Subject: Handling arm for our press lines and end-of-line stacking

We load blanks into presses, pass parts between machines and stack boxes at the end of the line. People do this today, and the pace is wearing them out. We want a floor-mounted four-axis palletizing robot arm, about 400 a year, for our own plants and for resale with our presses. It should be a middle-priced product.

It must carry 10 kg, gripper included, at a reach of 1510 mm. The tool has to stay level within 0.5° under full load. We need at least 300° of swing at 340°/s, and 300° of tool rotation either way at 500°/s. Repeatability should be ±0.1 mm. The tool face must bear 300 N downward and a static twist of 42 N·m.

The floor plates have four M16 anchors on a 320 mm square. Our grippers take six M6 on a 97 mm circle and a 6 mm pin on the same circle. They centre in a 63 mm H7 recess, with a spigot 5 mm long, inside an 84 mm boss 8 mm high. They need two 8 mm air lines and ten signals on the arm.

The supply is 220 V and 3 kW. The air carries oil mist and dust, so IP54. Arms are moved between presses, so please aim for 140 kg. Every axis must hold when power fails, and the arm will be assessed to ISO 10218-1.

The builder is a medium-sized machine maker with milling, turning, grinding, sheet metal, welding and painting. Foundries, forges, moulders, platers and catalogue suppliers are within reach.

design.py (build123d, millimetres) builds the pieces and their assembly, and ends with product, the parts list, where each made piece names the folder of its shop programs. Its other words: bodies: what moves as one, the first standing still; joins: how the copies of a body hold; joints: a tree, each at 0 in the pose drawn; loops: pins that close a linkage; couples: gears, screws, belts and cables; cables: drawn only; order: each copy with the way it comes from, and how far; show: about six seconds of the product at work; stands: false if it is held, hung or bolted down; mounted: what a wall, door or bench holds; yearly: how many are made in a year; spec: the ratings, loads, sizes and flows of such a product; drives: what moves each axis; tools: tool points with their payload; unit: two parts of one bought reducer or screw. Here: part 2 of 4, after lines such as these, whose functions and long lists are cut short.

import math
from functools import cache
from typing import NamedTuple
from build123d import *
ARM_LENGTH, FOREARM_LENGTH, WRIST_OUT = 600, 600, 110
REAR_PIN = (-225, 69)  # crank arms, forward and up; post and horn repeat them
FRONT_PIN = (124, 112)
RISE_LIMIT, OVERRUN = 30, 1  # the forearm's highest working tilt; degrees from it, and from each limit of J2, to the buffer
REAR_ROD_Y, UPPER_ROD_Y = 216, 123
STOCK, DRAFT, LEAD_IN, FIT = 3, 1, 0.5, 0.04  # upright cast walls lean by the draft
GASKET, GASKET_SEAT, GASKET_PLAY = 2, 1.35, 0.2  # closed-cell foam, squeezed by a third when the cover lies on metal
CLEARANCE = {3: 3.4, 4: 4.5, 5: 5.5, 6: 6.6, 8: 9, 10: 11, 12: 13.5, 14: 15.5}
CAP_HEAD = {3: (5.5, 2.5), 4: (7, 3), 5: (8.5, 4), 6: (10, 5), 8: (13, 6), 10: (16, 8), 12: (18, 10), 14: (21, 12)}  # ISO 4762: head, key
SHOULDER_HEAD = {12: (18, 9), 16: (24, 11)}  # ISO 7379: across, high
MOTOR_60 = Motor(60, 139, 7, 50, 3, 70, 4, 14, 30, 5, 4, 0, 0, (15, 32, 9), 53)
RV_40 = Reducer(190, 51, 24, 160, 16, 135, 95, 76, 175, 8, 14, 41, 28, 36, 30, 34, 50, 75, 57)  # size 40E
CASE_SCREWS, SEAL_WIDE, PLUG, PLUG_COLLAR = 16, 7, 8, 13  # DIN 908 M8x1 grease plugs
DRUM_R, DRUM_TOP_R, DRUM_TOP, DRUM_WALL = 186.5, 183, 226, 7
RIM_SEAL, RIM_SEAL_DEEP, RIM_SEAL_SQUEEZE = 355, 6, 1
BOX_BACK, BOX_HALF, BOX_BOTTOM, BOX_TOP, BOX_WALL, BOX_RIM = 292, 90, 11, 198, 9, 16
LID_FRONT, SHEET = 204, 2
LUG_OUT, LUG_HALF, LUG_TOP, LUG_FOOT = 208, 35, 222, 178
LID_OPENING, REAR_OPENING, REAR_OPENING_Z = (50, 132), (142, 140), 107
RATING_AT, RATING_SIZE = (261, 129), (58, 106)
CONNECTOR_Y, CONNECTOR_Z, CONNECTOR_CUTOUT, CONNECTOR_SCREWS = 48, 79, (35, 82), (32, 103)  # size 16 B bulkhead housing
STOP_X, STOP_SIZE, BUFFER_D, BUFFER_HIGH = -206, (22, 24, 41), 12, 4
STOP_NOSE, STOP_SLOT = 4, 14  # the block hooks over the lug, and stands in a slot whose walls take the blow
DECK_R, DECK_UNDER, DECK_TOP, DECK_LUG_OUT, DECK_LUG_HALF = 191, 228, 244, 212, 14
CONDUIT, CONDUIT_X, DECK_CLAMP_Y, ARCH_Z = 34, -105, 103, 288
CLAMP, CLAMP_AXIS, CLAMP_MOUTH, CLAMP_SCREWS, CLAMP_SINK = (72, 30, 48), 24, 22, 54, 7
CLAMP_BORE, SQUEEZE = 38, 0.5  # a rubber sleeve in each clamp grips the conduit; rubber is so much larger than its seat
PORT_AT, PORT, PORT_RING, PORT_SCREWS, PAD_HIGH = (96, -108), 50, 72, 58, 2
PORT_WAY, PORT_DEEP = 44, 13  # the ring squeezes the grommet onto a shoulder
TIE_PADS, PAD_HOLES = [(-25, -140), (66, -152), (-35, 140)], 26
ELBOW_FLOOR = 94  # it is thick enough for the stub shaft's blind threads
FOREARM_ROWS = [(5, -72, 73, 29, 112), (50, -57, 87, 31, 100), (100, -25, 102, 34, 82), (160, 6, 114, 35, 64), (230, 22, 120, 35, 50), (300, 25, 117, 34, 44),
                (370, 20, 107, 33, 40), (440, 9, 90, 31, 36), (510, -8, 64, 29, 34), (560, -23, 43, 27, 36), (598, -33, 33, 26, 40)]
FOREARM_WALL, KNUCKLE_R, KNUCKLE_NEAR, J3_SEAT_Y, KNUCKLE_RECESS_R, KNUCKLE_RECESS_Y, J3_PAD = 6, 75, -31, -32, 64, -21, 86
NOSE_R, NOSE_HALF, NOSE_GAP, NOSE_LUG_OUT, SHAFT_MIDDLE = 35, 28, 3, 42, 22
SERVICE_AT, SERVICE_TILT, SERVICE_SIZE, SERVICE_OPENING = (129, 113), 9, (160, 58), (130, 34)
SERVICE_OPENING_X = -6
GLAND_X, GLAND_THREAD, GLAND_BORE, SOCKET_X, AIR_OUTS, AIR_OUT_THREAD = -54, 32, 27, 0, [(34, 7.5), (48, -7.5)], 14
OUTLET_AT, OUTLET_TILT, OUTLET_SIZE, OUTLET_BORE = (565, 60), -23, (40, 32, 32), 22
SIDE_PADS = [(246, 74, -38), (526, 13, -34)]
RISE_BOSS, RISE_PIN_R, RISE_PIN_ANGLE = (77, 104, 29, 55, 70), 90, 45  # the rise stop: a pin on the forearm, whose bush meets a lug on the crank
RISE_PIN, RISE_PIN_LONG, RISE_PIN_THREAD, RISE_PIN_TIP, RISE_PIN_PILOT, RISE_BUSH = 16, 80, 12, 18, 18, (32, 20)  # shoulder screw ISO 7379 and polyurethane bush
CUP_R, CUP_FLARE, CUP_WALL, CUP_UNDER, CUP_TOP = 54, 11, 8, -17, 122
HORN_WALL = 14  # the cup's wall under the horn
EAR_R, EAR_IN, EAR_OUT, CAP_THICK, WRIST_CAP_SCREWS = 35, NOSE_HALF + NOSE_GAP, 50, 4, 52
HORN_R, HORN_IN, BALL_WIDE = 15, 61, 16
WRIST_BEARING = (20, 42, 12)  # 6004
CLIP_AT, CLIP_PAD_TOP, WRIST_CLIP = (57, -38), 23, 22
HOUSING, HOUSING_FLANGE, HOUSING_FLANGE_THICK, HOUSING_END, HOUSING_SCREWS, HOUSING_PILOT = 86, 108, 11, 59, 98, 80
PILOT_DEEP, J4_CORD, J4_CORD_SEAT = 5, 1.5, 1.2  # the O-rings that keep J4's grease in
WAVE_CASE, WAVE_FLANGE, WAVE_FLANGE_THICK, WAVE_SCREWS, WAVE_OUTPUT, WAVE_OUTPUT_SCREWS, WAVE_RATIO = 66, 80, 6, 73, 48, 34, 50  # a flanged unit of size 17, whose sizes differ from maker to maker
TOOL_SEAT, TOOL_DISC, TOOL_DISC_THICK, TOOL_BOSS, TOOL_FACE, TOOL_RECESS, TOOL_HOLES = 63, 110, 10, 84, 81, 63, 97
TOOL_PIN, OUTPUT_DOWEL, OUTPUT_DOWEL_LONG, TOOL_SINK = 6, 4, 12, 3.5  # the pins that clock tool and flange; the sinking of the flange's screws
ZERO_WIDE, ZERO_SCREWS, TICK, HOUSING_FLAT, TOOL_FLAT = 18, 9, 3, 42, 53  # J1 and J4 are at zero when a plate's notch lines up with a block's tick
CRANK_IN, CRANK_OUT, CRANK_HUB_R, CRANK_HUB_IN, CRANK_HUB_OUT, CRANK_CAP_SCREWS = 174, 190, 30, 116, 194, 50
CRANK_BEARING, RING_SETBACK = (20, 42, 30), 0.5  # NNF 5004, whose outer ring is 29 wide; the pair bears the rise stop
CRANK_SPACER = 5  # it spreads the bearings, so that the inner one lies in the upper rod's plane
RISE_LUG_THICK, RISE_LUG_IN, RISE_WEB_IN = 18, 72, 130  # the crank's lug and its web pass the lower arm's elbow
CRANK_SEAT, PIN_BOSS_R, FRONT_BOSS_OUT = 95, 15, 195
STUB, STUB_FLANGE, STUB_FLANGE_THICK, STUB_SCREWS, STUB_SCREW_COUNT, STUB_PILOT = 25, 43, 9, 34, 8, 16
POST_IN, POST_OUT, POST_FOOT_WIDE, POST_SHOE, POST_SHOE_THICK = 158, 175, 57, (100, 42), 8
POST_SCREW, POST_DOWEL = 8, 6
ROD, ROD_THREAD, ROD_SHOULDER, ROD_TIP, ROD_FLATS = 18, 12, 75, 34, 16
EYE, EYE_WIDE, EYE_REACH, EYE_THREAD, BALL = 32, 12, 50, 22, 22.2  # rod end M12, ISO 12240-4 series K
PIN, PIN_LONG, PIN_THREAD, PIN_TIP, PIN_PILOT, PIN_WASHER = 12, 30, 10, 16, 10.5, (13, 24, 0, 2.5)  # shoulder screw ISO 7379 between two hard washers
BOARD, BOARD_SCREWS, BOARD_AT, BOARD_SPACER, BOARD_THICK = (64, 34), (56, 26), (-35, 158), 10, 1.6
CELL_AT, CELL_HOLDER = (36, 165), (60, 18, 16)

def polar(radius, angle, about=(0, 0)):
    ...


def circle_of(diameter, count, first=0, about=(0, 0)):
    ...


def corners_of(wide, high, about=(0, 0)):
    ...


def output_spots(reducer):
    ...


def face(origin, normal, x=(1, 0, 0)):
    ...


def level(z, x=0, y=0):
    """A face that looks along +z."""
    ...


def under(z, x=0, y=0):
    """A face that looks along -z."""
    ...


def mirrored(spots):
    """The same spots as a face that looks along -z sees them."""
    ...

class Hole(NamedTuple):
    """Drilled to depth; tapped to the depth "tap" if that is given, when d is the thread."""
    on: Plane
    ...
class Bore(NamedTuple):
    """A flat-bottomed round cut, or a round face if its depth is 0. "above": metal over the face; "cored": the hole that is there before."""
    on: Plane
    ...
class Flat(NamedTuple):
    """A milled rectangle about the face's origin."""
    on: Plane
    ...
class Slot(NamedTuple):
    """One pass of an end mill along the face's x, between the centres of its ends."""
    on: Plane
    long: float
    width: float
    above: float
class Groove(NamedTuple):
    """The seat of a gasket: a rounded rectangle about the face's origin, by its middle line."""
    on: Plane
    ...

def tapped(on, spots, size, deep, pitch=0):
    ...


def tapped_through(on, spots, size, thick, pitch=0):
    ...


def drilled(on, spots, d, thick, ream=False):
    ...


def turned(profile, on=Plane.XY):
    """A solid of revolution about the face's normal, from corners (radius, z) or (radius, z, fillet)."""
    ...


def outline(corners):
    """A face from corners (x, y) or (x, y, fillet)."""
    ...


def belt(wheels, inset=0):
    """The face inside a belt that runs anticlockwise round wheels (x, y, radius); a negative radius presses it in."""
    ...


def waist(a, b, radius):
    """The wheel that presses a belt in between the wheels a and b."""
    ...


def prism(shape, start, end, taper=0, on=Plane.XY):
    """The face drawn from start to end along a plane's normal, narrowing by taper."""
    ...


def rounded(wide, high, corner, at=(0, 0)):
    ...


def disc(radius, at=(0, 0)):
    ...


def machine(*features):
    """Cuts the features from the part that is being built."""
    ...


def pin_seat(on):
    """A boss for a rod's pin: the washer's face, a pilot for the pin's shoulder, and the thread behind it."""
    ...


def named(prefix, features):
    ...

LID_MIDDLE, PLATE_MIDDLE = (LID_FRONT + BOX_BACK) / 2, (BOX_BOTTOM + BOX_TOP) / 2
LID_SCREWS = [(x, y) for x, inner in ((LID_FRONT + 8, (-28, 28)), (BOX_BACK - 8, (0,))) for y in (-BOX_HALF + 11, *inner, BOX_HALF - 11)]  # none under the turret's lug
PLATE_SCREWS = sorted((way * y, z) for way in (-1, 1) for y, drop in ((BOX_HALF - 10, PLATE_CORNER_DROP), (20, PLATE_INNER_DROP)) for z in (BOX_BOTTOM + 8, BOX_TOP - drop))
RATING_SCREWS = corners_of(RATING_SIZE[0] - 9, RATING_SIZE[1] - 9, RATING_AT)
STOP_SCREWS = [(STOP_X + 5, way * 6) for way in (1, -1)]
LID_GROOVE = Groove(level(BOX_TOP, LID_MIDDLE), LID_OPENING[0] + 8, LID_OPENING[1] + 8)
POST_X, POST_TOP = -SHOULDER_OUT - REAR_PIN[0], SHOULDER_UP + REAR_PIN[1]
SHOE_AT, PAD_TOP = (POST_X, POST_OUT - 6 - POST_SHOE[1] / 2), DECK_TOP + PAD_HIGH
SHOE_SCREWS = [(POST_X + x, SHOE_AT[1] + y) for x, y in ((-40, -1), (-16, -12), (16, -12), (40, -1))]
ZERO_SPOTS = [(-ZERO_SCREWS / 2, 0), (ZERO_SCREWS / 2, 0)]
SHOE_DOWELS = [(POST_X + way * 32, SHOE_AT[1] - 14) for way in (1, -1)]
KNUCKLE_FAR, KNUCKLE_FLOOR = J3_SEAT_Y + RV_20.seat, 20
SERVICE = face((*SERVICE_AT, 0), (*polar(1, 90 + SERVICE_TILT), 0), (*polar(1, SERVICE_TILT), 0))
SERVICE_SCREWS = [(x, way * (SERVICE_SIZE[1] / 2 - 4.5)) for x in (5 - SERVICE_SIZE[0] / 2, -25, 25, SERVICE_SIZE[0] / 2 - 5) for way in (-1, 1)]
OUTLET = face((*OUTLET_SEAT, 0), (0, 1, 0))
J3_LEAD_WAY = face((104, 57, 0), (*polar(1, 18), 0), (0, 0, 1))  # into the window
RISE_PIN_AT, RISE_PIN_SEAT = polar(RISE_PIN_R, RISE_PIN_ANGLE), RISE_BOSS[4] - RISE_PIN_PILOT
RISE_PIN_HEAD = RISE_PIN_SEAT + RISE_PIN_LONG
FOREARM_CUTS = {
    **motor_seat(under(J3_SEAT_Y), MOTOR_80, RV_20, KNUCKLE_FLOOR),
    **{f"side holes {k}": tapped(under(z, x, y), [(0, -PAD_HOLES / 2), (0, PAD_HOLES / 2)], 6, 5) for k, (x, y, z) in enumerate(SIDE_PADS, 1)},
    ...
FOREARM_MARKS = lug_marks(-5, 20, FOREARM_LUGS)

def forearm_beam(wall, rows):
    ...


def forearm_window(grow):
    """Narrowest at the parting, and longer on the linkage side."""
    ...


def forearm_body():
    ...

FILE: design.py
@cache
def forearm_room():
    """The hollow round the window, open under the service plate and through the outlet block."""
    with BuildPart() as room:
        add(forearm_beam(FOREARM_WALL, FOREARM_ROWS))
        add(prism(outline([(44, 130), (44, -60), (560, -60), (560, 130)]), -50, 50), mode=Mode.INTERSECT)
        add(prism(disc(KNUCKLE_R + 1), -50, 50), mode=Mode.SUBTRACT)
        add(forearm_window(FOREARM_WALL), mode=Mode.SUBTRACT)
        add([prism(rounded(24, PAD_HOLES + 18, 5, (x, y)), z + 14, z) for x, y, z in SIDE_PADS], mode=Mode.SUBTRACT)
        add([prism(rounded(12, 14, 3, (x, y)), -17, 3, on=SERVICE) for x, y in SERVICE_SCREWS], mode=Mode.SUBTRACT)
        add(prism(disc(RISE_PIN, RISE_PIN_AT), 20, KNUCKLE_FAR), mode=Mode.SUBTRACT)  # metal under the rise pin's thread
        add(prism(rounded(*SERVICE_OPENING, 8, (SERVICE_OPENING_X, 0)), -19, 4, on=SERVICE))
        add(prism(rounded(26, SERVICE_OPENING[1] - 1, 8, (GLAND_X - 3.5, 0)), -36, -10, on=SERVICE))
        add(prism(disc(OUTLET_BORE / 2), -40, 11, on=OUTLET))
        add(prism(disc(OUTLET_BORE / 2), -24, 8, on=J3_LEAD_WAY))
    return room.part


def knuckle_room():
    """The grease room behind the J3 reducer."""
    return turned([(0, J3_SEAT_Y + KNUCKLE_FLOOR), (57, J3_SEAT_Y + KNUCKLE_FLOOR, 1), (59, KNUCKLE_FAR + STOCK + 1), (0, KNUCKLE_FAR + STOCK + 1)])


def make_forearm():
    with BuildPart() as forearm:
        add(forearm_body())
        add(forearm_room(), mode=Mode.SUBTRACT)
        add(knuckle_room(), mode=Mode.SUBTRACT)
        machine(*FOREARM_CUTS.values(), *FOREARM_MARKS.values())
    return forearm.part


# ================================================================ Wrist body
CUP_PLAN = face((WRIST_OUT, 0, 0), (0, 1, 0))  # its y is the robot's -y
CUP_UNDERSIDE = face((WRIST_OUT, CUP_UNDER, 0), (0, -1, 0))
PIN_GAP = BALL_WIDE / 2 + PIN_WASHER[3]
HORN_OUT = UPPER_ROD_Y - PIN_GAP
WRIST_SEAT = EAR_OUT - 2 - WRIST_BEARING[2]
CLIP_SCREW = (CLIP_AT[0] - WRIST_OUT, -CLIP_AT[1] - 17)
WRIST_CUTS = {
    "underside": Bore(CUP_UNDERSIDE, HOUSING_FLANGE + 10, above=STOCK + 1),
    "housing pilot": Bore(CUP_UNDERSIDE, HOUSING_PILOT, PILOT_DEEP, fit=True),
    "motor pilot": Bore(CUP_UNDERSIDE.offset(-PILOT_DEEP), MOTOR_60.pilot, -CUP_UNDER - PILOT_DEEP + STOCK, fit=True),
    "housing screws": tapped(CUP_UNDERSIDE, circle_of(HOUSING_SCREWS, 10), 4, 9),
    "motor seat": Bore(CUP_PLAN, 88, above=STOCK),
    "motor lead-in": Bore(CUP_PLAN, MOTOR_60.pilot, 1, cored=MOTOR_60.pilot, fit=True),
    "motor screws": tapped_through(CUP_PLAN, circle_of(MOTOR_60.bolt_circle, 4, 45), MOTOR_60.screw, -CUP_UNDER - PILOT_DEEP),
    "clip screw": tapped(CUP_PLAN.offset(CLIP_PAD_TOP), [CLIP_SCREW], 4, 8),
    **{f"{side} {name}": feature for side, on in (("far", level(EAR_OUT)), ("near", under(-EAR_OUT))) for name, feature in {
        "ear face": Bore(on, 2 * EAR_R + 1, above=STOCK + 4),
        "bearing seat": Bore(on, WRIST_BEARING[1], EAR_OUT - WRIST_SEAT, fit=True),
        "ear bore": Bore(on.offset(WRIST_SEAT - EAR_OUT), WRIST_BEARING[1] - 5, WRIST_SEAT - EAR_IN + 1),
        "cap screws": tapped(on, circle_of(WRIST_CAP_SCREWS, 4), 4, 9)}.items()},
    **named("horn", pin_seat(level(HORN_OUT, *FRONT_PIN))),
    "side holes": tapped(under(-CUP_R - 5, WRIST_OUT, -8), [(-8, 0), (8, 0)], 5, 5),
}


def cup(inset, low):
    """A flaring cup whose flanks run back to the ears."""
    sections = []
    for y in (low, CUP_TOP + inset):
        flare = (y - CUP_UNDER) * math.tan(math.radians(CUP_FLARE))
        ear = EAR_OUT - 3 + flare / 4 - 10
        sections.append(belt([(0, 0, CUP_R + flare), (-WRIST_OUT, ear, 10), (-WRIST_OUT, -ear, 10)], inset).moved(CUP_PLAN.offset(y).location))
    with BuildPart() as part:
        loft(sections, ruled=True)
    return part.part


@cache
def cup_hollow():
    """It leaves a thicker wall on the linkage side."""
    with BuildPart() as hollow:
        add(cup(CUP_WALL, 2))
        add(cup(CUP_WALL - 0.5, 1).moved(Pos(0, 0, CUP_WALL - HORN_WALL)), mode=Mode.INTERSECT)
        add(prism(rounded(140, 200, 5, (-46 - 70, 0)), -1, CLIP_PAD_TOP - 3, on=CUP_PLAN), mode=Mode.SUBTRACT)
    return hollow.part


def cup_openings():
    """What cuts the cup's wall down toward the motor side, and the room for the forearm's nose."""
    rim = [(-100, 1), (-42, 1, 60), (8, 17, 70), (40, 62, 60), (62, 135), (-100, 135)]  # seen from behind
    return [prism(outline(rim), 70, 220, on=face((0, 0, 0), (-1, 0, 0), (0, 0, 1))).moved(Pos(290, 0, 0)),
            prism(rounded(140, 200, 2, (0, CLIP_PAD_TOP - 3 + 100)), -100, 0), prism(disc(NOSE_R + NOSE_GAP), -EAR_IN, EAR_IN)]


@cache
def wrist_body():
    with BuildPart() as body:
        # Hollow cup for the J4 motor
        add(cup(0, CUP_UNDER))
        add(prism(disc(CUP_R), CUP_UNDER, CUP_UNDER - STOCK, on=CUP_PLAN))
        add(cup_hollow(), mode=Mode.SUBTRACT)
        # Its wall rises to the horn on the linkage side, where it has two windows
        side = [(0, -30), (200, -30), (200, 20), (FRONT_PIN[0] + 12, FRONT_PIN[1] + 4), (FRONT_PIN[0] - 8, FRONT_PIN[1] + 2), (62, 54, 160), (0, 30)]
        add(prism(outline(side), -100, 100), mode=Mode.INTERSECT)
        for opening in cup_openings():
            add(opening, mode=Mode.SUBTRACT)
        add([prism(belt(window), 20, 100, -DRAFT) for window in ([(54, 18, 6.5), (103, 9, 6.5), (105, 55, 6.5)], [(143, 10, 5.5), (152, 10, 4.5), (144, 27, 5.5)])], mode=Mode.SUBTRACT)
        # Ears, horn boss with its rib, and the pads for clip and accessories
        add([prism(disc(EAR_R), way * EAR_IN, way * (EAR_OUT + 2), DRAFT) for way in (1, -1)])
        add(prism(disc(HORN_R + 1, FRONT_PIN), HORN_IN, HORN_OUT + 2, DRAFT))
        gusset = [[(FRONT_PIN[0] + way * half, y, z) for way, z in ((-1, low), (-0.4, high), (0.4, high), (1, low))] for half, y, low, high in ((5, 30, 56, 60), (14, FRONT_PIN[1] - 4, 68, HORN_OUT - 8))]
        add(Solid.make_loft([Wire.make_polygon(corners) for corners in gusset], ruled=True))
        add(prism(rounded(22, 34, 3, (CLIP_AT[0] - WRIST_OUT, -CLIP_AT[1] - 7)), 5, CLIP_PAD_TOP, on=CUP_PLAN))
        add(prism(rounded(28, 16, 3, (WRIST_OUT, -8)), -CUP_R + 6, -CUP_R - 5, 3))
    return body.part


def make_wrist_body():
    with BuildPart() as wrist:
        add(wrist_body())
        machine(*WRIST_CUTS.values())
    return wrist.part


# ================================================================ Bell crank and anchor post: x forward, y up, z across the robot
CRANK_MIDDLE = (CRANK_IN + CRANK_OUT) / 2
REAR_BOSS_OUT, FRONT_BOSS_IN = REAR_ROD_Y - PIN_GAP, UPPER_ROD_Y + PIN_GAP
CRANK_TOP = face((0, CRANK_SEAT, CRANK_MIDDLE), (0, 1, 0))
CRANK_SHOULDER = CRANK_HUB_IN + 3
RISE_FACE = polar(RISE_PIN_R, RISE_PIN_ANGLE + RISE_LIMIT + OVERRUN)[0] - RISE_BUSH[0] / 2

CRANK_CUTS = {
    "hub face": Bore(level(CRANK_HUB_OUT), 2 * CRANK_HUB_R + 2, above=STOCK),
    "bearing seat": Bore(level(CRANK_HUB_OUT), CRANK_BEARING[1], CRANK_HUB_OUT - CRANK_SHOULDER - RING_SETBACK, fit=True),
    "shaft way": Bore(level(CRANK_SHOULDER + RING_SETBACK), CRANK_BEARING[1] - 5, CRANK_SHOULDER + RING_SETBACK - CRANK_HUB_IN + 1),
    "cap screws": tapped(level(CRANK_HUB_OUT), circle_of(CRANK_CAP_SCREWS, 4), 3, 8),
    **named("rear", pin_seat(level(REAR_BOSS_OUT, *REAR_PIN))),
    "rear thread": Hole(level(REAR_BOSS_OUT - PIN_PILOT), [REAR_PIN], PIN_THREAD, REAR_BOSS_OUT - PIN_PILOT - CRANK_IN + 1, PIN_TIP + 1, through=True),
    **named("front", pin_seat(under(FRONT_BOSS_IN, *FRONT_PIN))),
    "clamp seat": Flat(CRANK_TOP, CLAMP[0] + 16, CLAMP[1] + 16, corner=8),
    "clamp screws": tapped(CRANK_TOP, [(-CLAMP_SCREWS / 2, 0), (CLAMP_SCREWS / 2, 0)], 6, 12),
}


@cache
def crank_body():
    """A waisted triangle with two windows, a seat for the clamp, the hub and two ribbed pin bosses; the mould parts in its middle."""
    hub, front, back, rear = (0, 0, CRANK_HUB_R - 3), (*FRONT_PIN, PIN_BOSS_R - 2), (0, CRANK_SEAT - 31, 20), (*REAR_PIN, PIN_BOSS_R - 2)
    plan = belt([hub, waist(hub, front, 420), front, waist(front, back, 180), back, waist(back, rear, 900), rear, waist(rear, hub, 500)])
    windows = [[(-20, 51, 7), (-66, 47, 9), (-26, 31, 7)], [(19, 59, 7), (24, 41, 6), (49, 63, 7)]]
    with BuildPart() as body:
        for way, side in ((1, CRANK_OUT), (-1, CRANK_IN)):
            add(prism(plan, CRANK_MIDDLE, side, 3))
            add(prism(rounded(CLAMP[0], 26, 3, (0, CRANK_SEAT + 2 - 13)), CRANK_MIDDLE, side + way, 2))
            add([prism(belt(window), CRANK_MIDDLE, side + 2 * way, -8) for window in windows], mode=Mode.SUBTRACT)
        for at, r, low, high in (((0, 0), CRANK_HUB_R, CRANK_HUB_IN, CRANK_HUB_OUT + 2), (REAR_PIN, PIN_BOSS_R, CRANK_IN - 1, REAR_BOSS_OUT + 2), (FRONT_PIN, PIN_BOSS_R + 0.5, FRONT_BOSS_IN - 2, FRONT_BOSS_OUT)):
            add([prism(disc(r, at), CRANK_MIDDLE, end, DRAFT) for end in (low, high)])
        add(rib((-95, 47), REAR_PIN, CRANK_OUT, REAR_BOSS_OUT - 2))
        add(rib((23, 10), FRONT_PIN, CRANK_IN, FRONT_BOSS_IN + 10, 22, 6))
        # The rise stop's lug, rounded under the conduit, on a web from the hub
        ahead = RISE_FACE + (CRANK_MIDDLE - RISE_PIN_HEAD + RISE_BUSH[1] / 2) * math.tan(math.radians(DRAFT))
        behind, top = ahead - RISE_LUG_THICK, CRANK_SEAT + 2
        for low, end in ((CRANK_HUB_R - 8, RISE_WEB_IN), (RISE_LUG_IN, RISE_PIN_HEAD - RISE_BUSH[1] - 1)):
            add(prism(belt([(ahead - 2, low + 2, 2), (ahead - 2, top - 2, 2), (behind + 8, top - 8, 8), (behind + 2, low + 2, 2)]), CRANK_MIDDLE, end, DRAFT))
    return body.part


def rib(start, end, foot, top, rise=0.2, half=4.5):
    """A drafted rib that rises from a plate to the top of a boss; "rise": its height at the start."""
    way = 1 if top > foot else -1
    along = Vector(*end) - Vector(*start)
    with BuildPart() as part:
        for at, height in ((start, foot + way * rise), (end, top)):
            with BuildSketch(Plane((*at, 0), x_dir=Vector(0, 0, 1).cross(along), z_dir=along)):
                add(outline([(-half, foot - way * 2), (half, foot - way * 2), (half - 2, height), (2 - half, height)]))
        loft(ruled=True)
    return part.part


def make_bell_crank():
    with BuildPart() as crank:
        add(crank_body())
        machine(*CRANK_CUTS.values())
    return crank.part


POST_HIGH = POST_TOP - PAD_TOP
POST_SOLE = face((0, 0, 0), (0, -1, 0))
POST_SCREWS = [(POST_X - x, y) for x, y in SHOE_SCREWS]
POST_CUTS = {
    "sole": Flat(POST_SOLE.shift_origin((0, 0, SHOE_AT[1] + 3)), POST_SHOE[0] + 24, POST_SHOE[1] + 30),
    "shoe holes": drilled(POST_SOLE, POST_SCREWS, CLEARANCE[POST_SCREW], POST_SHOE_THICK + 1),
    "dowel holes": drilled(POST_SOLE, [(POST_X - x, y) for x, y in SHOE_DOWELS], POST_DOWEL, POST_SHOE_THICK + 3, ream=True),
    "screw seats": Bore(face((0, POST_SHOE_THICK, 0), (0, 1, 0)), 16, above=STOCK, spots=mirrored(POST_SCREWS)),
    **named("pin", pin_seat(level(REAR_BOSS_OUT, 0, POST_HIGH))),
}


@cache
def post_body():
    """A tapered blade with a recessed face, on a shoe; a rib carries the pin boss."""
    half, parting = POST_FOOT_WIDE / 2, POST_OUT - 6
    plan = belt([(half - 2, 0, 2), (0, POST_HIGH, PIN_BOSS_R), (2 - half, 0, 2)])
    with BuildPart() as body:
        add([prism(plan, parting, side, 2) for side in (POST_IN, POST_OUT)])
        add(prism(belt([(half - 10, 30, 3), (0, POST_HIGH - 22, 10), (10 - half, 30, 3)]), POST_OUT + 1, POST_OUT - 2, 15), mode=Mode.SUBTRACT)
        add(prism(rounded(POST_SHOE[0], POST_SHOE_THICK + 5, 1.5, (0, POST_SHOE_THICK / 2)), parting, parting - POST_SHOE[1], DRAFT))
        add(prism(disc(PIN_BOSS_R - 1, (0, POST_HIGH)), parting, REAR_BOSS_OUT + 2, DRAFT))
        add(rib((0, POST_HIGH - 115), (0, POST_HIGH), POST_OUT - 2, REAR_BOSS_OUT - 3))
    return body.part


def make_anchor_post():
    with BuildPart() as post:
        add(post_body())
        machine(*POST_CUTS.values())
    return post.part


# ================================================================ Turned pieces. Outside and inside are corners (radius, z) with z rising.
class Round(NamedTuple):
    outside: list
    inside: list = []
    cuts: dict = {}


def chamfered(radius, low, high, edge=LEAD_IN):
    return [(radius - edge, low), (radius, low + edge), (radius, high - edge), (radius - edge, high)]


def bearing_cap(radius, bearing, spigot, screw_circle, screw):
    """Its spigot bears on the outer ring only."""
    r = bearing[1] / 2 - FIT / 2
    return Round([(r - LEAD_IN, -spigot), (r, LEAD_IN - spigot), (r, 0), (radius, 0), (radius, CAP_THICK - 1), (radius - 1, CAP_THICK)],
                 [(bearing[1] / 2 - 3, -spigot), (bearing[1] / 2 - 3, 0), (0, 0)],
                 {"screw holes": drilled(level(CAP_THICK), circle_of(screw_circle, 4), CLEARANCE[screw], CAP_THICK)})


WRIST_CAP = bearing_cap(EAR_R - 1, WRIST_BEARING, EAR_OUT - WRIST_SEAT - WRIST_BEARING[2], WRIST_CAP_SCREWS, 4)
CRANK_BEARINGS_END = CRANK_SHOULDER + 2 * CRANK_BEARING[2] + CRANK_SPACER
CRANK_CAP = bearing_cap(CRANK_HUB_R - 1, CRANK_BEARING, CRANK_HUB_OUT - CRANK_BEARINGS_END + RING_SETBACK, CRANK_CAP_SCREWS, 3)
SHAFT_HALF, SHAFT_FLAT, SHAFT_STEP, PRESS = WRIST_SEAT + WRIST_BEARING[2] - 1, 10, WRIST_SEAT - 1, 0.01  # k5; spacer and cap shut each bearing in
SHAFT_BODY, SHAFT_JOURNAL = (SHAFT_MIDDLE - FIT) / 2, (WRIST_BEARING[0] + PRESS) / 2
SHAFT_END = [*chamfered(SHAFT_BODY, 0, SHAFT_STEP, 0.3)[2:], (SHAFT_JOURNAL, SHAFT_STEP), *chamfered(SHAFT_JOURNAL, 0, SHAFT_HALF, 1)[2:]]
WRIST_SHAFT = Round([(r, -z) for r, z in SHAFT_END[::-1]] + SHAFT_END, [], {"flat": Flat(face((0, -SHAFT_FLAT, 0), (0, -1, 0)), 30, 12, 2, 5)})
WRIST_SPACER = Round(chamfered(13, 0, WRIST_SEAT - NOSE_HALF), [(SHAFT_MIDDLE / 2 + 0.1, z) for z in (0, WRIST_SEAT - NOSE_HALF)])  # faced to fit
INNER_SPACER, OUTER_SPACER = (Round(chamfered(outside / 2, 0, long), [(inside / 2, 0), (inside / 2, long)])
                              for inside, outside, long in ((CRANK_BEARING[0] + 0.1, STUB + 1, CRANK_SPACER), (CRANK_BEARING[1] - 5, CRANK_BEARING[1] - 0.1, CRANK_SPACER + 2 * RING_SETBACK)))
STUB_STEP, STUB_END, JOURNAL, SPIGOT = CRANK_SHOULDER - ELBOW_FLOOR, CRANK_BEARINGS_END - ELBOW_FLOOR - 0.5, CRANK_BEARING[0] / 2 - 0.01, STUB_PILOT / 2 - FIT / 2
STUB_SHAFT = Round([*chamfered(SPIGOT, -4, 0)[:2], (SPIGOT, 0), *chamfered(STUB_FLANGE / 2, 0, STUB_FLANGE_THICK), (STUB / 2, STUB_FLANGE_THICK),
                    (STUB / 2, STUB_STEP), (JOURNAL, STUB_STEP), *chamfered(JOURNAL, 0, STUB_END, 1)[2:]], [],
                   {"screw holes": drilled(under(0), circle_of(STUB_SCREWS, STUB_SCREW_COUNT), CLEARANCE[5], STUB_FLANGE_THICK), "end screw": tapped(level(STUB_END), [(0, 0)], 6, 15)})
SHAFT_WASHER = Round(chamfered(STUB / 2, 0, 3), [(3.3, 0), (3.3, 3)])
# J4 housing and tool flange: z runs down from the seat of the J4 motor
HOUSING_TOP, WAVE_SEAT = -CUP_UNDER, HOUSING_END - WAVE_FLANGE_THICK
HOUSING_STEP, PILOT_END = HOUSING_TOP + HOUSING_FLANGE_THICK, HOUSING_TOP - PILOT_DEEP + J4_CORD_SEAT
ZERO_FACE = face((0, HOUSING_FLAT, (HOUSING_STEP + HOUSING_END) / 2 + 4), (0, 1, 0))
TOOL_ZERO_FACE = face((0, TOOL_FLAT, TOOL_SEAT + TOOL_DISC_THICK / 2), (0, 1, 0))
J4_HOUSING = Round([*chamfered(HOUSING_PILOT / 2 - FIT / 2, PILOT_END, 0)[:2], (HOUSING_PILOT / 2 - FIT / 2, HOUSING_TOP), *chamfered(HOUSING_FLANGE / 2, HOUSING_TOP, HOUSING_STEP),
                    (HOUSING / 2, HOUSING_STEP), *chamfered(HOUSING / 2, 0, HOUSING_END)[2:]],
                   [(WAVE_CASE / 2, PILOT_END), (WAVE_CASE / 2, WAVE_SEAT - LEAD_IN), (WAVE_CASE / 2 + LEAD_IN, WAVE_SEAT), (WAVE_FLANGE / 2 + 0.25, WAVE_SEAT), (WAVE_FLANGE / 2 + 0.25, HOUSING_END)],
                   {"flange holes": drilled(under(HOUSING_TOP), circle_of(HOUSING_SCREWS, 10), CLEARANCE[4], HOUSING_FLANGE_THICK),
                    "reducer screws": tapped(level(WAVE_SEAT), circle_of(WAVE_SCREWS, 12, 15), 3, 7),
                    "zero flat": Flat(ZERO_FACE, 40, 28, 2, 5), "zero screws": tapped(ZERO_FACE, ZERO_SPOTS, 3, 5)})
TOOL_STEP, TOOL_FLOOR, OUTPUT_DOWEL_AT = TOOL_SEAT + TOOL_DISC_THICK, TOOL_FACE - 8, (0, WAVE_OUTPUT_SCREWS / 2)
TOOL_FLANGE = Round([*chamfered(TOOL_DISC / 2, TOOL_SEAT, TOOL_STEP, 1), (TOOL_BOSS / 2, TOOL_STEP), *chamfered(TOOL_BOSS / 2, 0, TOOL_FACE, 1)[2:]],
                    [(WAVE_OUTPUT / 2 + LEAD_IN, TOOL_SEAT), (WAVE_OUTPUT / 2, TOOL_SEAT + LEAD_IN), (WAVE_OUTPUT / 2, TOOL_SEAT + 2), (10, TOOL_SEAT + 2), (10, TOOL_FLOOR),
                     (TOOL_RECESS / 2, TOOL_FLOOR), (TOOL_RECESS / 2, TOOL_FACE - LEAD_IN), (TOOL_RECESS / 2 + LEAD_IN, TOOL_FACE)],
                    {"screw seats": Bore(level(TOOL_FLOOR), 9.5, TOOL_SINK, spots=circle_of(WAVE_OUTPUT_SCREWS, 6)),
                     "output holes": drilled(level(TOOL_FLOOR - TOOL_SINK), circle_of(WAVE_OUTPUT_SCREWS, 6), CLEARANCE[5], TOOL_FLOOR - TOOL_SINK - TOOL_SEAT - 2),
                     "dowel hole": drilled(level(TOOL_FLOOR), [OUTPUT_DOWEL_AT], OUTPUT_DOWEL, TOOL_FLOOR - TOOL_SEAT - 2, ream=True),
                     "tool holes": tapped_through(under(TOOL_SEAT), circle_of(TOOL_HOLES, 6), 6, TOOL_DISC_THICK),
                     "pin hole": drilled(under(TOOL_SEAT), [(0, TOOL_HOLES / 2)], TOOL_PIN, TOOL_DISC_THICK, ream=True),
                     "zero flat": Flat(TOOL_ZERO_FACE, 44, 22, 3, 5), "zero screws": tapped(TOOL_ZERO_FACE, ZERO_SPOTS, 3, 5)})
ROD_HALF, ROD_BODY = ARM_LENGTH / 2 - ROD_TIP, ARM_LENGTH / 2 - ROD_SHOULDER
ROD_END = [(ROD / 2, ROD_BODY - 1), (ROD / 2 - 1, ROD_BODY), (ROD_THREAD / 2, ROD_BODY), (ROD_THREAD / 2, ROD_HALF - 1.2), (ROD_THREAD / 2 - 1.2, ROD_HALF)]
TIE_ROD = Round([(r, -z) for r, z in ROD_END[::-1]] + ROD_END, [],
                {f"flat {i} {j}": Flat(face((0, i * ROD_FLATS / 2, j * (ROD_BODY - 9)), (0, i, 0)), 30, 12, 2, 5) for i in (1, -1) for j in (1, -1)})


def round_piece(piece):
    ends = piece.inside[::-1] or [(0, piece.outside[-1][1]), (0, piece.outside[0][1])]
    closed = [(0, piece.outside[-1][1])] if piece.inside and piece.inside[-1][0] == 0 else []
    with BuildPart() as part:
        with BuildSketch(Plane.XZ):
            add(outline(piece.outside + closed + ends))
        revolve(axis=Axis.Z)
        machine(*piece.cuts.values())
    return part.part


def make_wrist_cap():
    return round_piece(WRIST_CAP)


def make_crank_cap():
    return round_piece(CRANK_CAP)


def make_wrist_shaft():
    return round_piece(WRIST_SHAFT)


def make_wrist_spacer():
    return round_piece(WRIST_SPACER)


def make_inner_spacer():
    return round_piece(INNER_SPACER)


def make_outer_spacer():
    return round_piece(OUTER_SPACER)


def make_stub_shaft():
    return round_piece(STUB_SHAFT)


def make_shaft_washer():
    return round_piece(SHAFT_WASHER)


def make_j4_housing():
    return round_piece(J4_HOUSING)


def make_tool_flange():
    return round_piece(TOOL_FLANGE)


def make_tie_rod():
    return round_piece(TIE_ROD)


# ================================================================ Plates, cut by laser; "holes" are (diameter, spots), "cuts" are drilled or milled after
class Plate(NamedTuple):
    size: tuple
    thick: float
    corner: float
    holes: list = []
    cuts: dict = {}
    windows: list = []
    at: tuple = (0, 0)


PLATE_THICK, SERVICE_THICK = 5, 8
PLATE_GROOVE = Groove(under(0, 0, REAR_OPENING_Z), REAR_OPENING[0] + 7, REAR_OPENING[1] + 7)
SERVICE_GROOVE = Groove(under(0, SERVICE_OPENING_X), SERVICE_OPENING[0] + 6, SERVICE_OPENING[1] + 5)
CONNECTORS = [(i * CONNECTOR_Y, CONNECTOR_Z) for i in (-1, 1)]
CELL_SCREWS = [(CELL_AT[0] + i * (CELL_HOLDER[0] / 2 - 6), CELL_AT[1] - CELL_HOLDER[1] / 2 - 4) for i in (-1, 1)]
BOX_LID = Plate((BOX_BACK - LID_FRONT - 2, 2 * BOX_HALF - 10), SHEET, 5, [(CLEARANCE[4], LID_SCREWS)], at=(LID_MIDDLE, 0))
CONNECTOR_PLATE = Plate((2 * BOX_HALF - 6, BOX_TOP - BOX_BOTTOM - 3), PLATE_THICK, 6, [(CLEARANCE[4], PLATE_SCREWS)],
                        {"connector screws": tapped_through(level(PLATE_THICK), [s for at in CONNECTORS for s in corners_of(*CONNECTOR_SCREWS, at)], 4, PLATE_THICK),
                         "spacers": drilled(level(PLATE_THICK), corners_of(*BOARD_SCREWS, BOARD_AT), 4.2, PLATE_THICK, ream=True),
                         "battery screws": tapped_through(level(PLATE_THICK), CELL_SCREWS, 3, PLATE_THICK),
                         "gasket groove": PLATE_GROOVE},
                        [(*CONNECTOR_CUTOUT, at) for at in CONNECTORS], (0, PLATE_MIDDLE))
RATING_PLATE = Plate(RATING_SIZE, 1, 2, [(CLEARANCE[3], RATING_SCREWS)], at=RATING_AT)
SERVICE_PLATE = Plate(SERVICE_SIZE, SERVICE_THICK, 4, [],
                      {"screw holes": drilled(level(SERVICE_THICK), SERVICE_SCREWS, CLEARANCE[4], SERVICE_THICK),
                       "gland": tapped_through(level(SERVICE_THICK), [(GLAND_X, 0)], GLAND_THREAD, SERVICE_THICK, 1.5),
                       "socket": tapped_through(level(SERVICE_THICK), [(SOCKET_X, 0)], 16, SERVICE_THICK, 1.5),
                       "air": drilled(level(SERVICE_THICK), AIR_OUTS, AIR_OUT_THREAD + 0.2, SERVICE_THICK),
                       "gasket groove": SERVICE_GROOVE})
DECK_RING = Plate((PORT_RING - 2, PORT_RING - 2), 3, PORT_RING / 2 - 1, [(PORT_WAY, [(0, 0)]), (CLEARANCE[4], circle_of(PORT_SCREWS, 4))])
ZERO_PLATE = Plate((ZERO_WIDE, 12), SHEET, 1, [(CLEARANCE[3], ZERO_SPOTS), (TICK, [(0, 7.5)])], at=(0, 1.5))


def plate_piece(plate):
    with BuildPart() as part:
        with BuildSketch():
            with Locations(plate.at):
                Circle(plate.corner) if 2 * plate.corner == plate.size[0] else RectangleRounded(*plate.size, plate.corner)
            for wide, high, at in plate.windows:
                with Locations(at):
                    RectangleRounded(wide, high, 3, mode=Mode.SUBTRACT)
            for d, spots in plate.holes:
                with Locations(*spots):
                    Circle(d / 2, mode=Mode.SUBTRACT)
        extrude(amount=plate.thick)
        machine(*plate.cuts.values())
    return part.part


def make_box_lid():
    return plate_piece(BOX_LID)


def make_connector_plate():
    return plate_piece(CONNECTOR_PLATE)


def make_rating_plate():
    return plate_piece(RATING_PLATE)


def make_service_plate():
    return plate_piece(SERVICE_PLATE)


def make_deck_ring():
    return plate_piece(DECK_RING)


def make_zero_plate():
    return plate_piece(ZERO_PLATE)


def gasket_piece(groove):
    """Drawn free, standing on the floor of its groove."""
    with BuildPart() as part:
        extrude(groove.ring(groove.width - GASKET_PLAY), amount=GASKET, dir=(0, 0, 1))
    return part.part


def make_lid_gasket():
    return gasket_piece(LID_GROOVE)


def make_plate_gasket():
    return gasket_piece(PLATE_GROOVE)


def make_service_gasket():
    return gasket_piece(SERVICE_GROOVE)


def make_battery_board():
    return plate_piece(Plate(BOARD, BOARD_THICK, 2, [(3.2, corners_of(*BOARD_SCREWS))]))


# ================================================================ Milled blocks, each standing on z = 0
CLAMP_SPOTS = [(-CLAMP_SCREWS / 2, 0), (CLAMP_SCREWS / 2, 0)]
CLAMP_SIDE, CLAMP_THROUGH = face((0, -CLAMP[1] / 2, CLAMP_AXIS), (0, -1, 0)), CLAMP[1] + 0.5
CLAMP_CUTS = {"screw seats": Bore(level(CLAMP[2]), 11, CLAMP_SINK, spots=CLAMP_SPOTS),
              "screw holes": drilled(level(CLAMP[2] - CLAMP_SINK), CLAMP_SPOTS, CLEARANCE[6], CLAMP[2] - CLAMP_SINK),
              "sleeve seat": Bore(CLAMP_SIDE, CLAMP_BORE, CLAMP_THROUGH, fit=True),
              "mouth": Flat(face((0, CLAMP_THROUGH - CLAMP[1] / 2, CLAMP_AXIS - 15), (0, -1, 0)), CLAMP_MOUTH, 36, CLAMP_THROUGH, 6)}  # the leads pass it without being unplugged
STOP_SPOTS = [(x - STOP_X, y) for x, y in STOP_SCREWS]
STOP_BUFFER_FACES = [face((-4, way * STOP_SIZE[1] / 2, STOP_NOSE + STOP_SLOT + 11), (0, way, 0)) for way in (1, -1)]
STOP_CUTS = {"rebate": Flat(under(STOP_NOSE, -LUG_OUT - STOP_X - 0.5 + 12), 24, STOP_SIZE[1] + 20, STOP_NOSE, 6),
             "screw seats": Bore(level(STOP_SIZE[2]), 9, 6, spots=STOP_SPOTS),
             "screw holes": drilled(level(STOP_SIZE[2] - 6), STOP_SPOTS, CLEARANCE[5], STOP_SIZE[2] - STOP_NOSE - 6),
             "tick": Slot(level(STOP_SIZE[2] - 1, 3 - STOP_SIZE[0] / 2), 8, TICK, 1),
             **{f"buffer {k}": tapped(on, [(0, 0)], 4, 4.5) for k, on in enumerate(STOP_BUFFER_FACES, 1)}}
ZERO_BLOCK = (ZERO_WIDE, 24, TOOL_FLAT + SHEET - HOUSING_FLAT)
ZERO_BLOCK_CUTS = {"screw seats": Bore(level(ZERO_BLOCK[2]), 6.5, 3, spots=ZERO_SPOTS), "screw holes": drilled(level(ZERO_BLOCK[2] - 3), ZERO_SPOTS, CLEARANCE[3], ZERO_BLOCK[2] - 3),
                   "tick": Slot(face((0, 2 - ZERO_BLOCK[1] / 2, ZERO_BLOCK[2] - 1), (0, 0, 1), (0, 1, 0)), 6, TICK, 1)}


def block_piece(size, cuts):
    with BuildPart() as part:
        with BuildSketch():
            RectangleRounded(*size[:2], 1)
        extrude(amount=size[2])
        machine(*cuts.values())
    return part.part


def make_conduit_clamp():
    return block_piece(CLAMP, CLAMP_CUTS)


def make_stop_block():
    return block_piece(STOP_SIZE, STOP_CUTS)


def make_zero_block():
    return block_piece(ZERO_BLOCK, ZERO_BLOCK_CUTS)


# ================================================================ Bought parts
def tube(inner, outer, low, high):
    """By diameters."""
    return turned([(inner / 2, low), (outer / 2, low), (outer / 2, high), (inner / 2, high)])


def hexagon(across_flats):
    return outline(circle_of(across_flats / math.cos(math.pi / 6), 6))


def bought(solids, less=()):
    """A bought part's outside, from plain solids."""
    with BuildPart() as part:
        add(solids)
        if less:
            add(less, mode=Mode.SUBTRACT)
    return part.part


@cache
def make_screw(d, length):
    head, key = CAP_HEAD[d]
    tip = min(0.12 * d, 0.6)
    shank = [(0, -length), (d / 2 - tip, -length), (d / 2, tip - length), (d / 2, 0), (head / 2, 0), (head / 2, 0.9 * d), (head / 2 - 0.09 * d, d), (0, d)]
    return bought([turned(shank)], [prism(hexagon(key), 0.45 * d, d)])


def make_set_screw(d, length):
    return bought([turned([(0, -length), (d / 2 - 0.6, -length), (d / 2, 0.6 - length), (d / 2, 0), (0, 0)])], [prism(hexagon(d / 2), -0.39 * d, 0)])


def make_shoulder_screw(d, long, screw, tip):
    """ISO 7379: the boss's pilot, and a rod end's ball or the rise stop's bush, bear on the ground shoulder."""
    (head, high), r, end = SHOULDER_HEAD[d], d / 2 - 0.015, -long - tip
    profile = [(0, end), (screw / 2 - 0.6, end), (screw / 2, end + 0.6), (screw / 2, -long), (r - 0.3, -long), (r, 0.3 - long), (r, 0), (head / 2, 0), (head / 2, high - 1), (head / 2 - 1, high), (0, high)]
    return bought([turned(profile)], [prism(hexagon(d / 2), high - 5, high)])


def make_rise_bush():
    """Drawn free, smaller than the pin that it grips; the pin's head keeps it on, and lands on the lug if it is crushed."""
    return bought([turned([(RISE_PIN / 2 - SQUEEZE / 2, z) for z in (0, -RISE_BUSH[1])] + chamfered(RISE_BUSH[0] / 2, -RISE_BUSH[1], 0))])


def make_dowel(d, length):
    return bought([turned([(0, 0), *chamfered(d / 2, 0, length, 0.3), (0, length)])])


def make_lock_nut():
    return bought([prism(hexagon(18), 0, 10.8) & turned([(6, 0), (9, 0), (10.5, 1.2), (10.5, 9.6), (9, 10.8), (6, 10.8)])])


def make_o_ring(bore, cord=2.5):
    return bought([Solid.make_torus((bore + cord) / 2, cord / 2)])


def make_grease_plug():
    return bought([turned([(0, -8), (PLUG / 2, -8), (PLUG / 2, 0), (PLUG_COLLAR / 2, 0), (PLUG_COLLAR / 2, 3, 0.6), (0, 3)])], [prism(hexagon(4), -1, 3)])


def make_buffer():
    return bought([turned([(0, -4), (2, -4), (2, 0), (BUFFER_D / 2, 0), (BUFFER_D / 2, BUFFER_HIGH, 1.5), (0, BUFFER_HIGH)])])


def make_oil_seal(inner, outer):
    """Drawn free: its jacket and its lip are each a little into what they seal on."""
    r, lip = outer / 2, inner / 2
    return bought([turned([(r + 0.2, 0), (r + 0.2, SEAL_WIDE), (r - 1.5, SEAL_WIDE), (r - 1.5, 1.5), (lip + 2.5, 1.5), (lip + 2.5, 5.5), (lip - 0.25, 5), (lip + 1, 0)])])


def make_rim_seal():
    """Its lip wipes the underside of the deck."""
    r, lip = RIM_SEAL / 2, DECK_UNDER - DRUM_TOP + RIM_SEAL_SQUEEZE
    return bought([turned([(r - 4, -RIM_SEAL_DEEP), (r + 0.3, -RIM_SEAL_DEEP), (r + 0.3, -1), (r - 1, lip), (r - 2.5, lip), (r - 4, -1)])])


def make_inner_ring(bearing):
    return bought([tube(bearing[0], bearing[0] + 0.32 * (bearing[1] - bearing[0]), 0, bearing[2])])


def make_outer_ring(bearing):
    return bought([turned([(bearing[0] / 2 + 0.16 * (bearing[1] - bearing[0]) + 0.1, z) for z in (bearing[2], 0)] + chamfered(bearing[1] / 2, 0, bearing[2], 0.3))])


def motor_zones(motor):
    """From the front: the room's diameter, and where stator, rear bearing, brake and encoder begin."""
    end = motor.length - (0 if motor.cap else 26)
    rear = round(0.58 * end) + 6
    return 0.87 * motor.frame, motor.bearing[2] + 12, rear, rear + motor.bearing[2] + 4, end + 2


def motor_sockets(motor):
    """Power and encoder: the face that the plug seats on, the plug's diameter and length, and the block's width."""
    big = motor.frame > 100
    return [(face((0, -motor.frame / 2 - (22 if big else 12), motor.socket - motor.length), (0, -1, 0)), *((30, 26, 34) if big else (18, 20, 26))),
            (face((0, -motor.cap / 2 - (15 if big else 11), -motor.length - motor.cap_long * 0.6), (0, -1, 0)), *((26, 22, 34) if big else (14, 20, 20)))]


J4_SOCKET = face((0, -MOTOR_60.frame / 2, MOTOR_60.socket - MOTOR_60.length - 24), (0, -1, 0), (-1, 0, 0))  # one socket for power, brake and encoder

def make_motor_housing(motor):
    room, _, rear, _, encoder = motor_zones(motor)
    half, notch = motor.frame / 2, motor.bolt_circle / 2 / math.sqrt(2) - CAP_HEAD[motor.screw][0] / 2 - 0.8
    bore, outside, wide = motor.bearing

    def section(side):
        corner = [(side, notch, side / 16), (notch, notch, side / 11), (notch, side, side / 16)]
        return outline([(i * c[a], j * c[1 - a], c[2]) for i, j, a in ((1, 1, 0), (-1, 1, 1), (-1, -1, 0), (1, -1, 1)) for c in corner])

    with BuildPart() as housing:
        with BuildSketch():
            RectangleRounded(motor.frame, motor.frame, motor.frame / 11)
            with Locations(*circle_of(motor.bolt_circle, 4, 45)):
                Circle(CLEARANCE[motor.screw] / 2, mode=Mode.SUBTRACT)
        extrude(amount=-motor.flange)
        add(tube(0, motor.pilot - FIT, 0, motor.pilot_high))
        add([prism(section(half), -motor.flange, -2 * motor.flange), prism(section(half - 1), -2 * motor.flange, 20 - motor.length), prism(section(half), 20 - motor.length, -motor.length)])
        if motor.cap:
            back = -motor.length - motor.cap_long
            add(turned([(0, back), (motor.cap / 2, back, 2), (motor.cap / 2, back + motor.cap_long * 0.6), (motor.cap * 0.54, back + motor.cap_long * 0.65), (motor.cap * 0.56, -motor.length), (0, -motor.length)]))
            for on, plug, _, block in motor_sockets(motor):
                add([prism(rounded(block, block, 2), -24, 0, on=on), prism(disc(plug / 2 - 3), 0, 8, on=on)])
            add(prism(rounded(0.3 * motor.frame, motor.socket, 2, (0, -motor.socket / 2 + 8)), -1, 0.06 * motor.frame, on=face((0, -half, motor.socket - motor.length), (0, -1, 0))))  # terminal cover
        else:
            add([prism(rounded(24, 38, 2, (0, -5)), -2, 0, on=J4_SOCKET), prism(disc(7), 0, 6, on=J4_SOCKET)])
        add([tube(0, room, -rear, -wide - 3), tube(0, outside, -wide - 3, -3), tube(0, outside, -rear - wide, -rear), tube(0, room, 8 - encoder, -rear - wide),
             tube(0, bore + 1, -encoder, motor.pilot_high), tube(0, 0.8 * (motor.cap or motor.frame), -encoder - 21, -encoder)], mode=Mode.SUBTRACT)
    return housing.part


def make_motor_stator(motor):
    room, stator, rear, _, _ = motor_zones(motor)
    slots = [prism(rounded(0.12 * room, 0.07 * room, 0.02 * room, (0.37 * room, 0)), 6 - rear, -stator).moved(Rot(0, 0, 30 * k)) for k in range(12)]
    return bought([tube(0.56 * room, room, 6 - rear, -stator)], slots)


def motor_key(motor, play=0):
    return prism(rounded(motor.key + play, motor.shaft / 2, 0.4, (0, motor.shaft / 4 + 0.38 * motor.key + play)), motor.pilot_high + 9 * (not play), motor.shaft_long - 3)


def make_motor_rotor(motor):
    room, stator, rear, _, encoder = motor_zones(motor)
    r, wide, magnet = motor.bearing[0] / 2 - 0.02, motor.bearing[2], 0.28 * room - 0.6
    profile = [(0, -encoder - 16), (4, -encoder - 16), (4, 9 - encoder), (r, 9 - encoder), (r, 0.05 - rear), (r + 2, 0.05 - rear), (r + 2, 6 - rear), (magnet, 6 - rear), (magnet, -stator), (r + 2, -stator),
               (r + 2, -wide - 3.05), (r, -wide - 3.05), (r, motor.pilot_high), (motor.shaft / 2 - 0.01, motor.pilot_high), (motor.shaft / 2 - 0.01, motor.shaft_long), (0, motor.shaft_long)]
    return bought([turned(profile), motor_key(motor)], [tube(0, motor.end_screw, motor.shaft_long - 15, motor.shaft_long)])


def make_motor_bearing(motor):
    return bought([tube(*motor.bearing[:2], 0, motor.bearing[2])])


def make_motor_brake(motor):
    room, _, _, brake, encoder = motor_zones(motor)
    return bought([tube(motor.bearing[0] + 1, 0.9 * room, 8 - encoder, -brake)], [tube(0.6 * room, room, -brake - 6, -brake - 3)])


def make_motor_encoder(motor):
    encoder = motor_zones(motor)[4]
    return bought([tube(0, 0.7 * (motor.cap or motor.frame), -encoder - 19, -encoder)], [tube(0, 8.4, -encoder - 17, -encoder)])


def make_motor_plug(diameter, length):
    r = diameter / 2
    return bought([turned([(r - 3, 0), (r, 0), (r, 0.45 * length), (r - 1.5, 0.45 * length), (r - 1.5, length, 1), (0, length), (0, 8.5), (r - 3, 8.5)])])


def make_j4_plug():
    """Both leads enter from below; a captive ring screws it to the socket."""
    return bought([prism(outline([(-12, -24), (12, -24), (12, 14, 11), (-12, 14, 11)]), 0, 12)], [tube(0, 14, 0, 6)])


def reducer_zones(reducer):
    """The case's ends and bore, the main bearings' width and bore, the pin circle and the crank pins' diameter."""
    return reducer.seat - reducer.spigot_long, reducer.face - 8, reducer.spigot - 10, 10 if reducer is RV_40 else 8, reducer.output - 10, reducer.spigot - 18, reducer.crank_out / 2


def disc_zone(reducer):
    start, end, _, wide, *_ = reducer_zones(reducer)
    return start + 3 + wide, end - SEAL_WIDE - wide


def make_reducer_case(reducer):
    start, end, bore, _, _, pins, _ = reducer_zones(reducer)
    with BuildPart() as case:
        add([tube(bore, reducer.spigot - FIT, start, end), tube(bore, reducer.flange, reducer.seat, reducer.seat + reducer.flange_thick), tube(pins, bore, *disc_zone(reducer))])
        add([tube(0, 4, *disc_zone(reducer)).moved(Pos(*at)) for at in circle_of(pins, 40)])
        add(tube(reducer.spigot - 4, reducer.flange, reducer.seat - 7.7, reducer.seat - 4.3), mode=Mode.SUBTRACT)
        machine(drilled(under(reducer.seat), circle_of(reducer.bolt_circle, CASE_SCREWS, 180 / CASE_SCREWS), CLEARANCE[reducer.case_screw], reducer.flange_thick))
    return case.part


def carrier_posts(reducer, more=0):
    return [rounded(2 * reducer.step + 8 + 2 * more, 0.4 * reducer.row + 2 * more, 5, (0, way * (reducer.row - 3))) for way in (1, -1)]


def output_holes(reducer):
    return Hole(level(reducer.face), output_spots(reducer), reducer.output_screw, 21, 21, through=True)


def make_reducer_carrier(reducer):
    start, _, _, wide, inner, _, crank = reducer_zones(reducer)
    low, high = disc_zone(reducer)
    spur, ring = reducer.crank_out - reducer.pinion / 2, reducer.output - 10
    with BuildPart() as carrier:
        add([tube(0, reducer.output - 23, reducer.face - reducer.length, start), tube(0, inner + 6, start, start + 2.95), tube(0, inner - 0.06, start + 2.95, low),
             tube(0, inner - 0.06, high, high + wide + 0.05), tube(0, reducer.output - FIT, high + wide + 0.05, reducer.face)])
        add([prism(post, low, high) for post in carrier_posts(reducer)])
        add([tube(0, reducer.pinion + 7, 0, reducer.face), tube(ring - 0.4, ring + 6.4, reducer.face - 2, reducer.face)], mode=Mode.SUBTRACT)
        add(prism(belt([(way * reducer.crank_out, 0, spur + 1) for way in (1, -1)]), reducer.face - 15, reducer.face), mode=Mode.SUBTRACT)
        add([tube(0, crank, start, reducer.face).moved(Pos(way * reducer.crank_out, 0)) for way in (1, -1)], mode=Mode.SUBTRACT)
        machine(output_holes(reducer))
    return carrier.part


def make_main_bearing(reducer):
    _, _, bore, wide, inner, *_ = reducer_zones(reducer)
    return bought([tube(inner, bore, 0, wide)])


def make_cycloid_disc(reducer):
    """39 lobes; it stands 1 off the axis, and the second disc is turned half round."""
    *_, pins, crank = reducer_zones(reducer)
    low, high = disc_zone(reducer)
    with BuildPart() as part:
        with BuildSketch():
            with BuildLine():
                Spline([polar(pins / 2 - 3.3 - 2 * (k % 2), k * 180 / 39, (1, 0)) for k in range(78)], periodic=True)
            make_face()
            with Locations((1, 0)):
                Circle(reducer.pinion / 2 + 5, mode=Mode.SUBTRACT)
            with Locations((1 - reducer.crank_out, 0), (1 + reducer.crank_out, 0)):
                Circle(crank / 2 + 2, mode=Mode.SUBTRACT)
            add(carrier_posts(reducer, 2), mode=Mode.SUBTRACT)
        extrude(amount=(high - low) / 2 - 1)
    return part.part


def make_crankshaft(reducer):
    """With its two eccentrics and its spur gear; the teeth aren't drawn."""
    start, *_, crank = reducer_zones(reducer)
    low, high = disc_zone(reducer)
    spur = 2 * reducer.crank_out - reducer.pinion - 0.6
    return bought([tube(0, crank, start, reducer.face - 14), tube(0, spur, reducer.face - 14, reducer.face - 4),
                   tube(0, crank + 4, low + 0.5, (low + high) / 2).moved(Pos(1, 0)), tube(0, crank + 4, (low + high) / 2, high - 0.5).moved(Pos(-1, 0))])


def make_input_gear(reducer, motor):
    """Keyed to the motor's shaft and drawn onto its end by a screw; the teeth aren't drawn."""
    head = CAP_HEAD[motor.end_screw][0]
    return bought([tube(0, reducer.sleeve, motor.pilot_high + 0.5, motor.shaft_long + 3), tube(0, head + 7, motor.shaft_long + 3, reducer.face - 15), tube(0, reducer.pinion, reducer.face - 15, reducer.face - 3)],
                  [tube(0, motor.shaft, 0, motor.shaft_long), motor_key(motor, 0.04), tube(0, CLEARANCE[motor.end_screw], 0, reducer.face), tube(0, head + 1, motor.shaft_long + 13, reducer.face)])


WAVE_OUTPUT_HOLES = Hole(level(TOOL_SEAT + 2), circle_of(WAVE_OUTPUT_SCREWS, 6), 5, 10, 10, through=True)
WAVE_RING_AT = WAVE_SEAT - 7


def make_circular_spline():
    """With the outer ring of the crossed-roller bearing and the mounting flange."""
    with BuildPart() as part:
        add(turned([(22.3, 20), (WAVE_CASE / 2 - FIT / 2, 20), (WAVE_CASE / 2 - FIT / 2, WAVE_SEAT), (WAVE_FLANGE / 2, WAVE_SEAT), (WAVE_FLANGE / 2, HOUSING_END), (24.1, HOUSING_END),
                    (24.1, 56), (29, 56), (29, 48), (24.1, 48), (24.1, 31), (22.3, 31)]))
        add(tube(WAVE_CASE - 2 * J4_CORD_SEAT, WAVE_FLANGE, WAVE_RING_AT - 1.1, WAVE_RING_AT + 1.1), mode=Mode.SUBTRACT)
        machine(drilled(level(HOUSING_END), circle_of(WAVE_SCREWS, 12, 15), CLEARANCE[3], WAVE_FLANGE_THICK))
    return part.part


def make_flexspline():
    return bought([turned([(21.4, 21), (22.1, 21), (22.1, 31), (21.9, 31), (21.9, 46), (6, 46), (6, 43), (12, 43), (13, 45.5), (21.4, 45.5)])])


def make_wave_output():
    """Its pin hole is ordered E8, a slip fit for the tool flange's m6 dowel, so that nothing is pressed through the bearing."""
    with BuildPart() as part:
        add(turned([(0, 46), (22, 46), (22, 48.05), (WAVE_OUTPUT / 2 - FIT / 2, 48.05), (WAVE_OUTPUT / 2 - FIT / 2, 48.1), (28.95, 48.1), (28.95, 55.95), (WAVE_OUTPUT / 2 - FIT / 2, 55.95),
                    (WAVE_OUTPUT / 2 - FIT / 2, TOOL_SEAT + 2), (0, TOOL_SEAT + 2)]))
        machine(WAVE_OUTPUT_HOLES, Hole(WAVE_OUTPUT_HOLES.on, [OUTPUT_DOWEL_AT], OUTPUT_DOWEL + FIT, 6, through=True))
    return part.part


def oldham_keys(turn, low, high, play=0):
    return [prism(rounded(4 + 2 * play, 4 + play, 0.4, (way * 12.3, 0)), low, high).moved(Rot(0, 0, turn)) for way in (1, -1)]


def make_generator_hub():
    """Keyed to the motor's shaft; it drives the wave generator through an Oldham ring, which lets that find its own centre."""
    motor = MOTOR_60
    return bought([tube(0, 20, motor.pilot_high + 0.5, motor.shaft_long + 3), tube(0, 30, 14, 17), tube(0, 24, 29.1, 31), *oldham_keys(90, 17, 19)],
                  [tube(0, motor.shaft, 0, motor.shaft_long), motor_key(motor, 0.04), tube(0, CLEARANCE[4], 0, 40)])


def make_oldham_ring():
    return bought([tube(20.6, 30, 17, 22)], [*oldham_keys(90, 17, 19.1, 0.04), *oldham_keys(0, 19.9, 22, 0.04)])


def make_wave_generator():
    return bought([tube(20.6, 42.6, 22, 29), *oldham_keys(0, 20, 22)])


def make_rod_end():
    """The eye lies about z, the shank points to +x."""
    shank = turned([(0, 10), (6, 10), (8.7, 19), (8.7, EYE_REACH - 8), (11, EYE_REACH - 6), (11, EYE_REACH), (0, EYE_REACH)], Plane.YZ)
    return bought([turned([(0, -EYE_WIDE / 2), (EYE / 2, -EYE_WIDE / 2, 2), (EYE / 2, EYE_WIDE / 2, 2), (0, EYE_WIDE / 2)]), shank],
                  [Solid.make_sphere(BALL / 2 + 0.04), prism(disc(ROD_THREAD / 2), EYE_REACH - EYE_THREAD, EYE_REACH, on=Plane.YZ)])


def make_rod_end_ball():
    return bought([Solid.make_sphere(BALL / 2) & tube(ROD_THREAD + 0.04, 40, -BALL_WIDE / 2, BALL_WIDE / 2)])


def make_connector_housing():
    with BuildPart() as part:
        add([prism(rounded(43, 113, 4), 0, 4), prism(rounded(43, 93, 5), 4, 27), prism(rounded(33, 78, 3), -14, 0)])
        machine(drilled(level(4), corners_of(*CONNECTOR_SCREWS), CLEARANCE[4], 4))
    return part.part


def make_connector_hood():
    side = [(-46.5, 27), (46.5, 27), (46.5, 36), (37, 62), (25, 93), (-25, 93), (-37, 62), (-46.5, 36)]
    return bought([prism(outline(side), -21.5, 21.5, on=Plane.YZ)])


def make_connector_lever():
    side = outline([(9, 10, 3), (19, 8, 3), (30, 14), (44, 14), (44, 24), (32, 25), (22, 30, 4), (19, 40, 2), (10, 38, 1), (15, 33), (14, 25, 3), (9, 20)])
    return bought([prism(side, way * 21.5, way * 24, on=Plane.YZ) for way in (1, -1)] + [prism(outline([(42, 14), (49, 14), (49, 24), (42, 24)]), way * 21.5, way * 24, on=Plane.YZ) for way in (1, -1)]
                  + [prism(outline([(46.5, 14), (49, 14), (49, 24), (46.5, 24)]), -21.5, 21.5, on=Plane.YZ)])


def make_fitting(thread, long, flats, hex_high, collar, high, bore):
    """A gland, socket or push-in fitting that is screwed into a wall at z = 0."""
    return bought([tube(0, thread, -long, 0), prism(hexagon(flats), 0, hex_high), turned([(0, hex_high), (collar / 2, hex_high), (collar / 2, high, 1), (0, high)])], [tube(0, bore, -long, high)] if bore else [])


def make_conduit_gland():
    return bought([make_fitting(GLAND_THREAD, SERVICE_THICK, 41, 10, 42, 28, GLAND_BORE)], [tube(0, CONDUIT, 8, 28)])
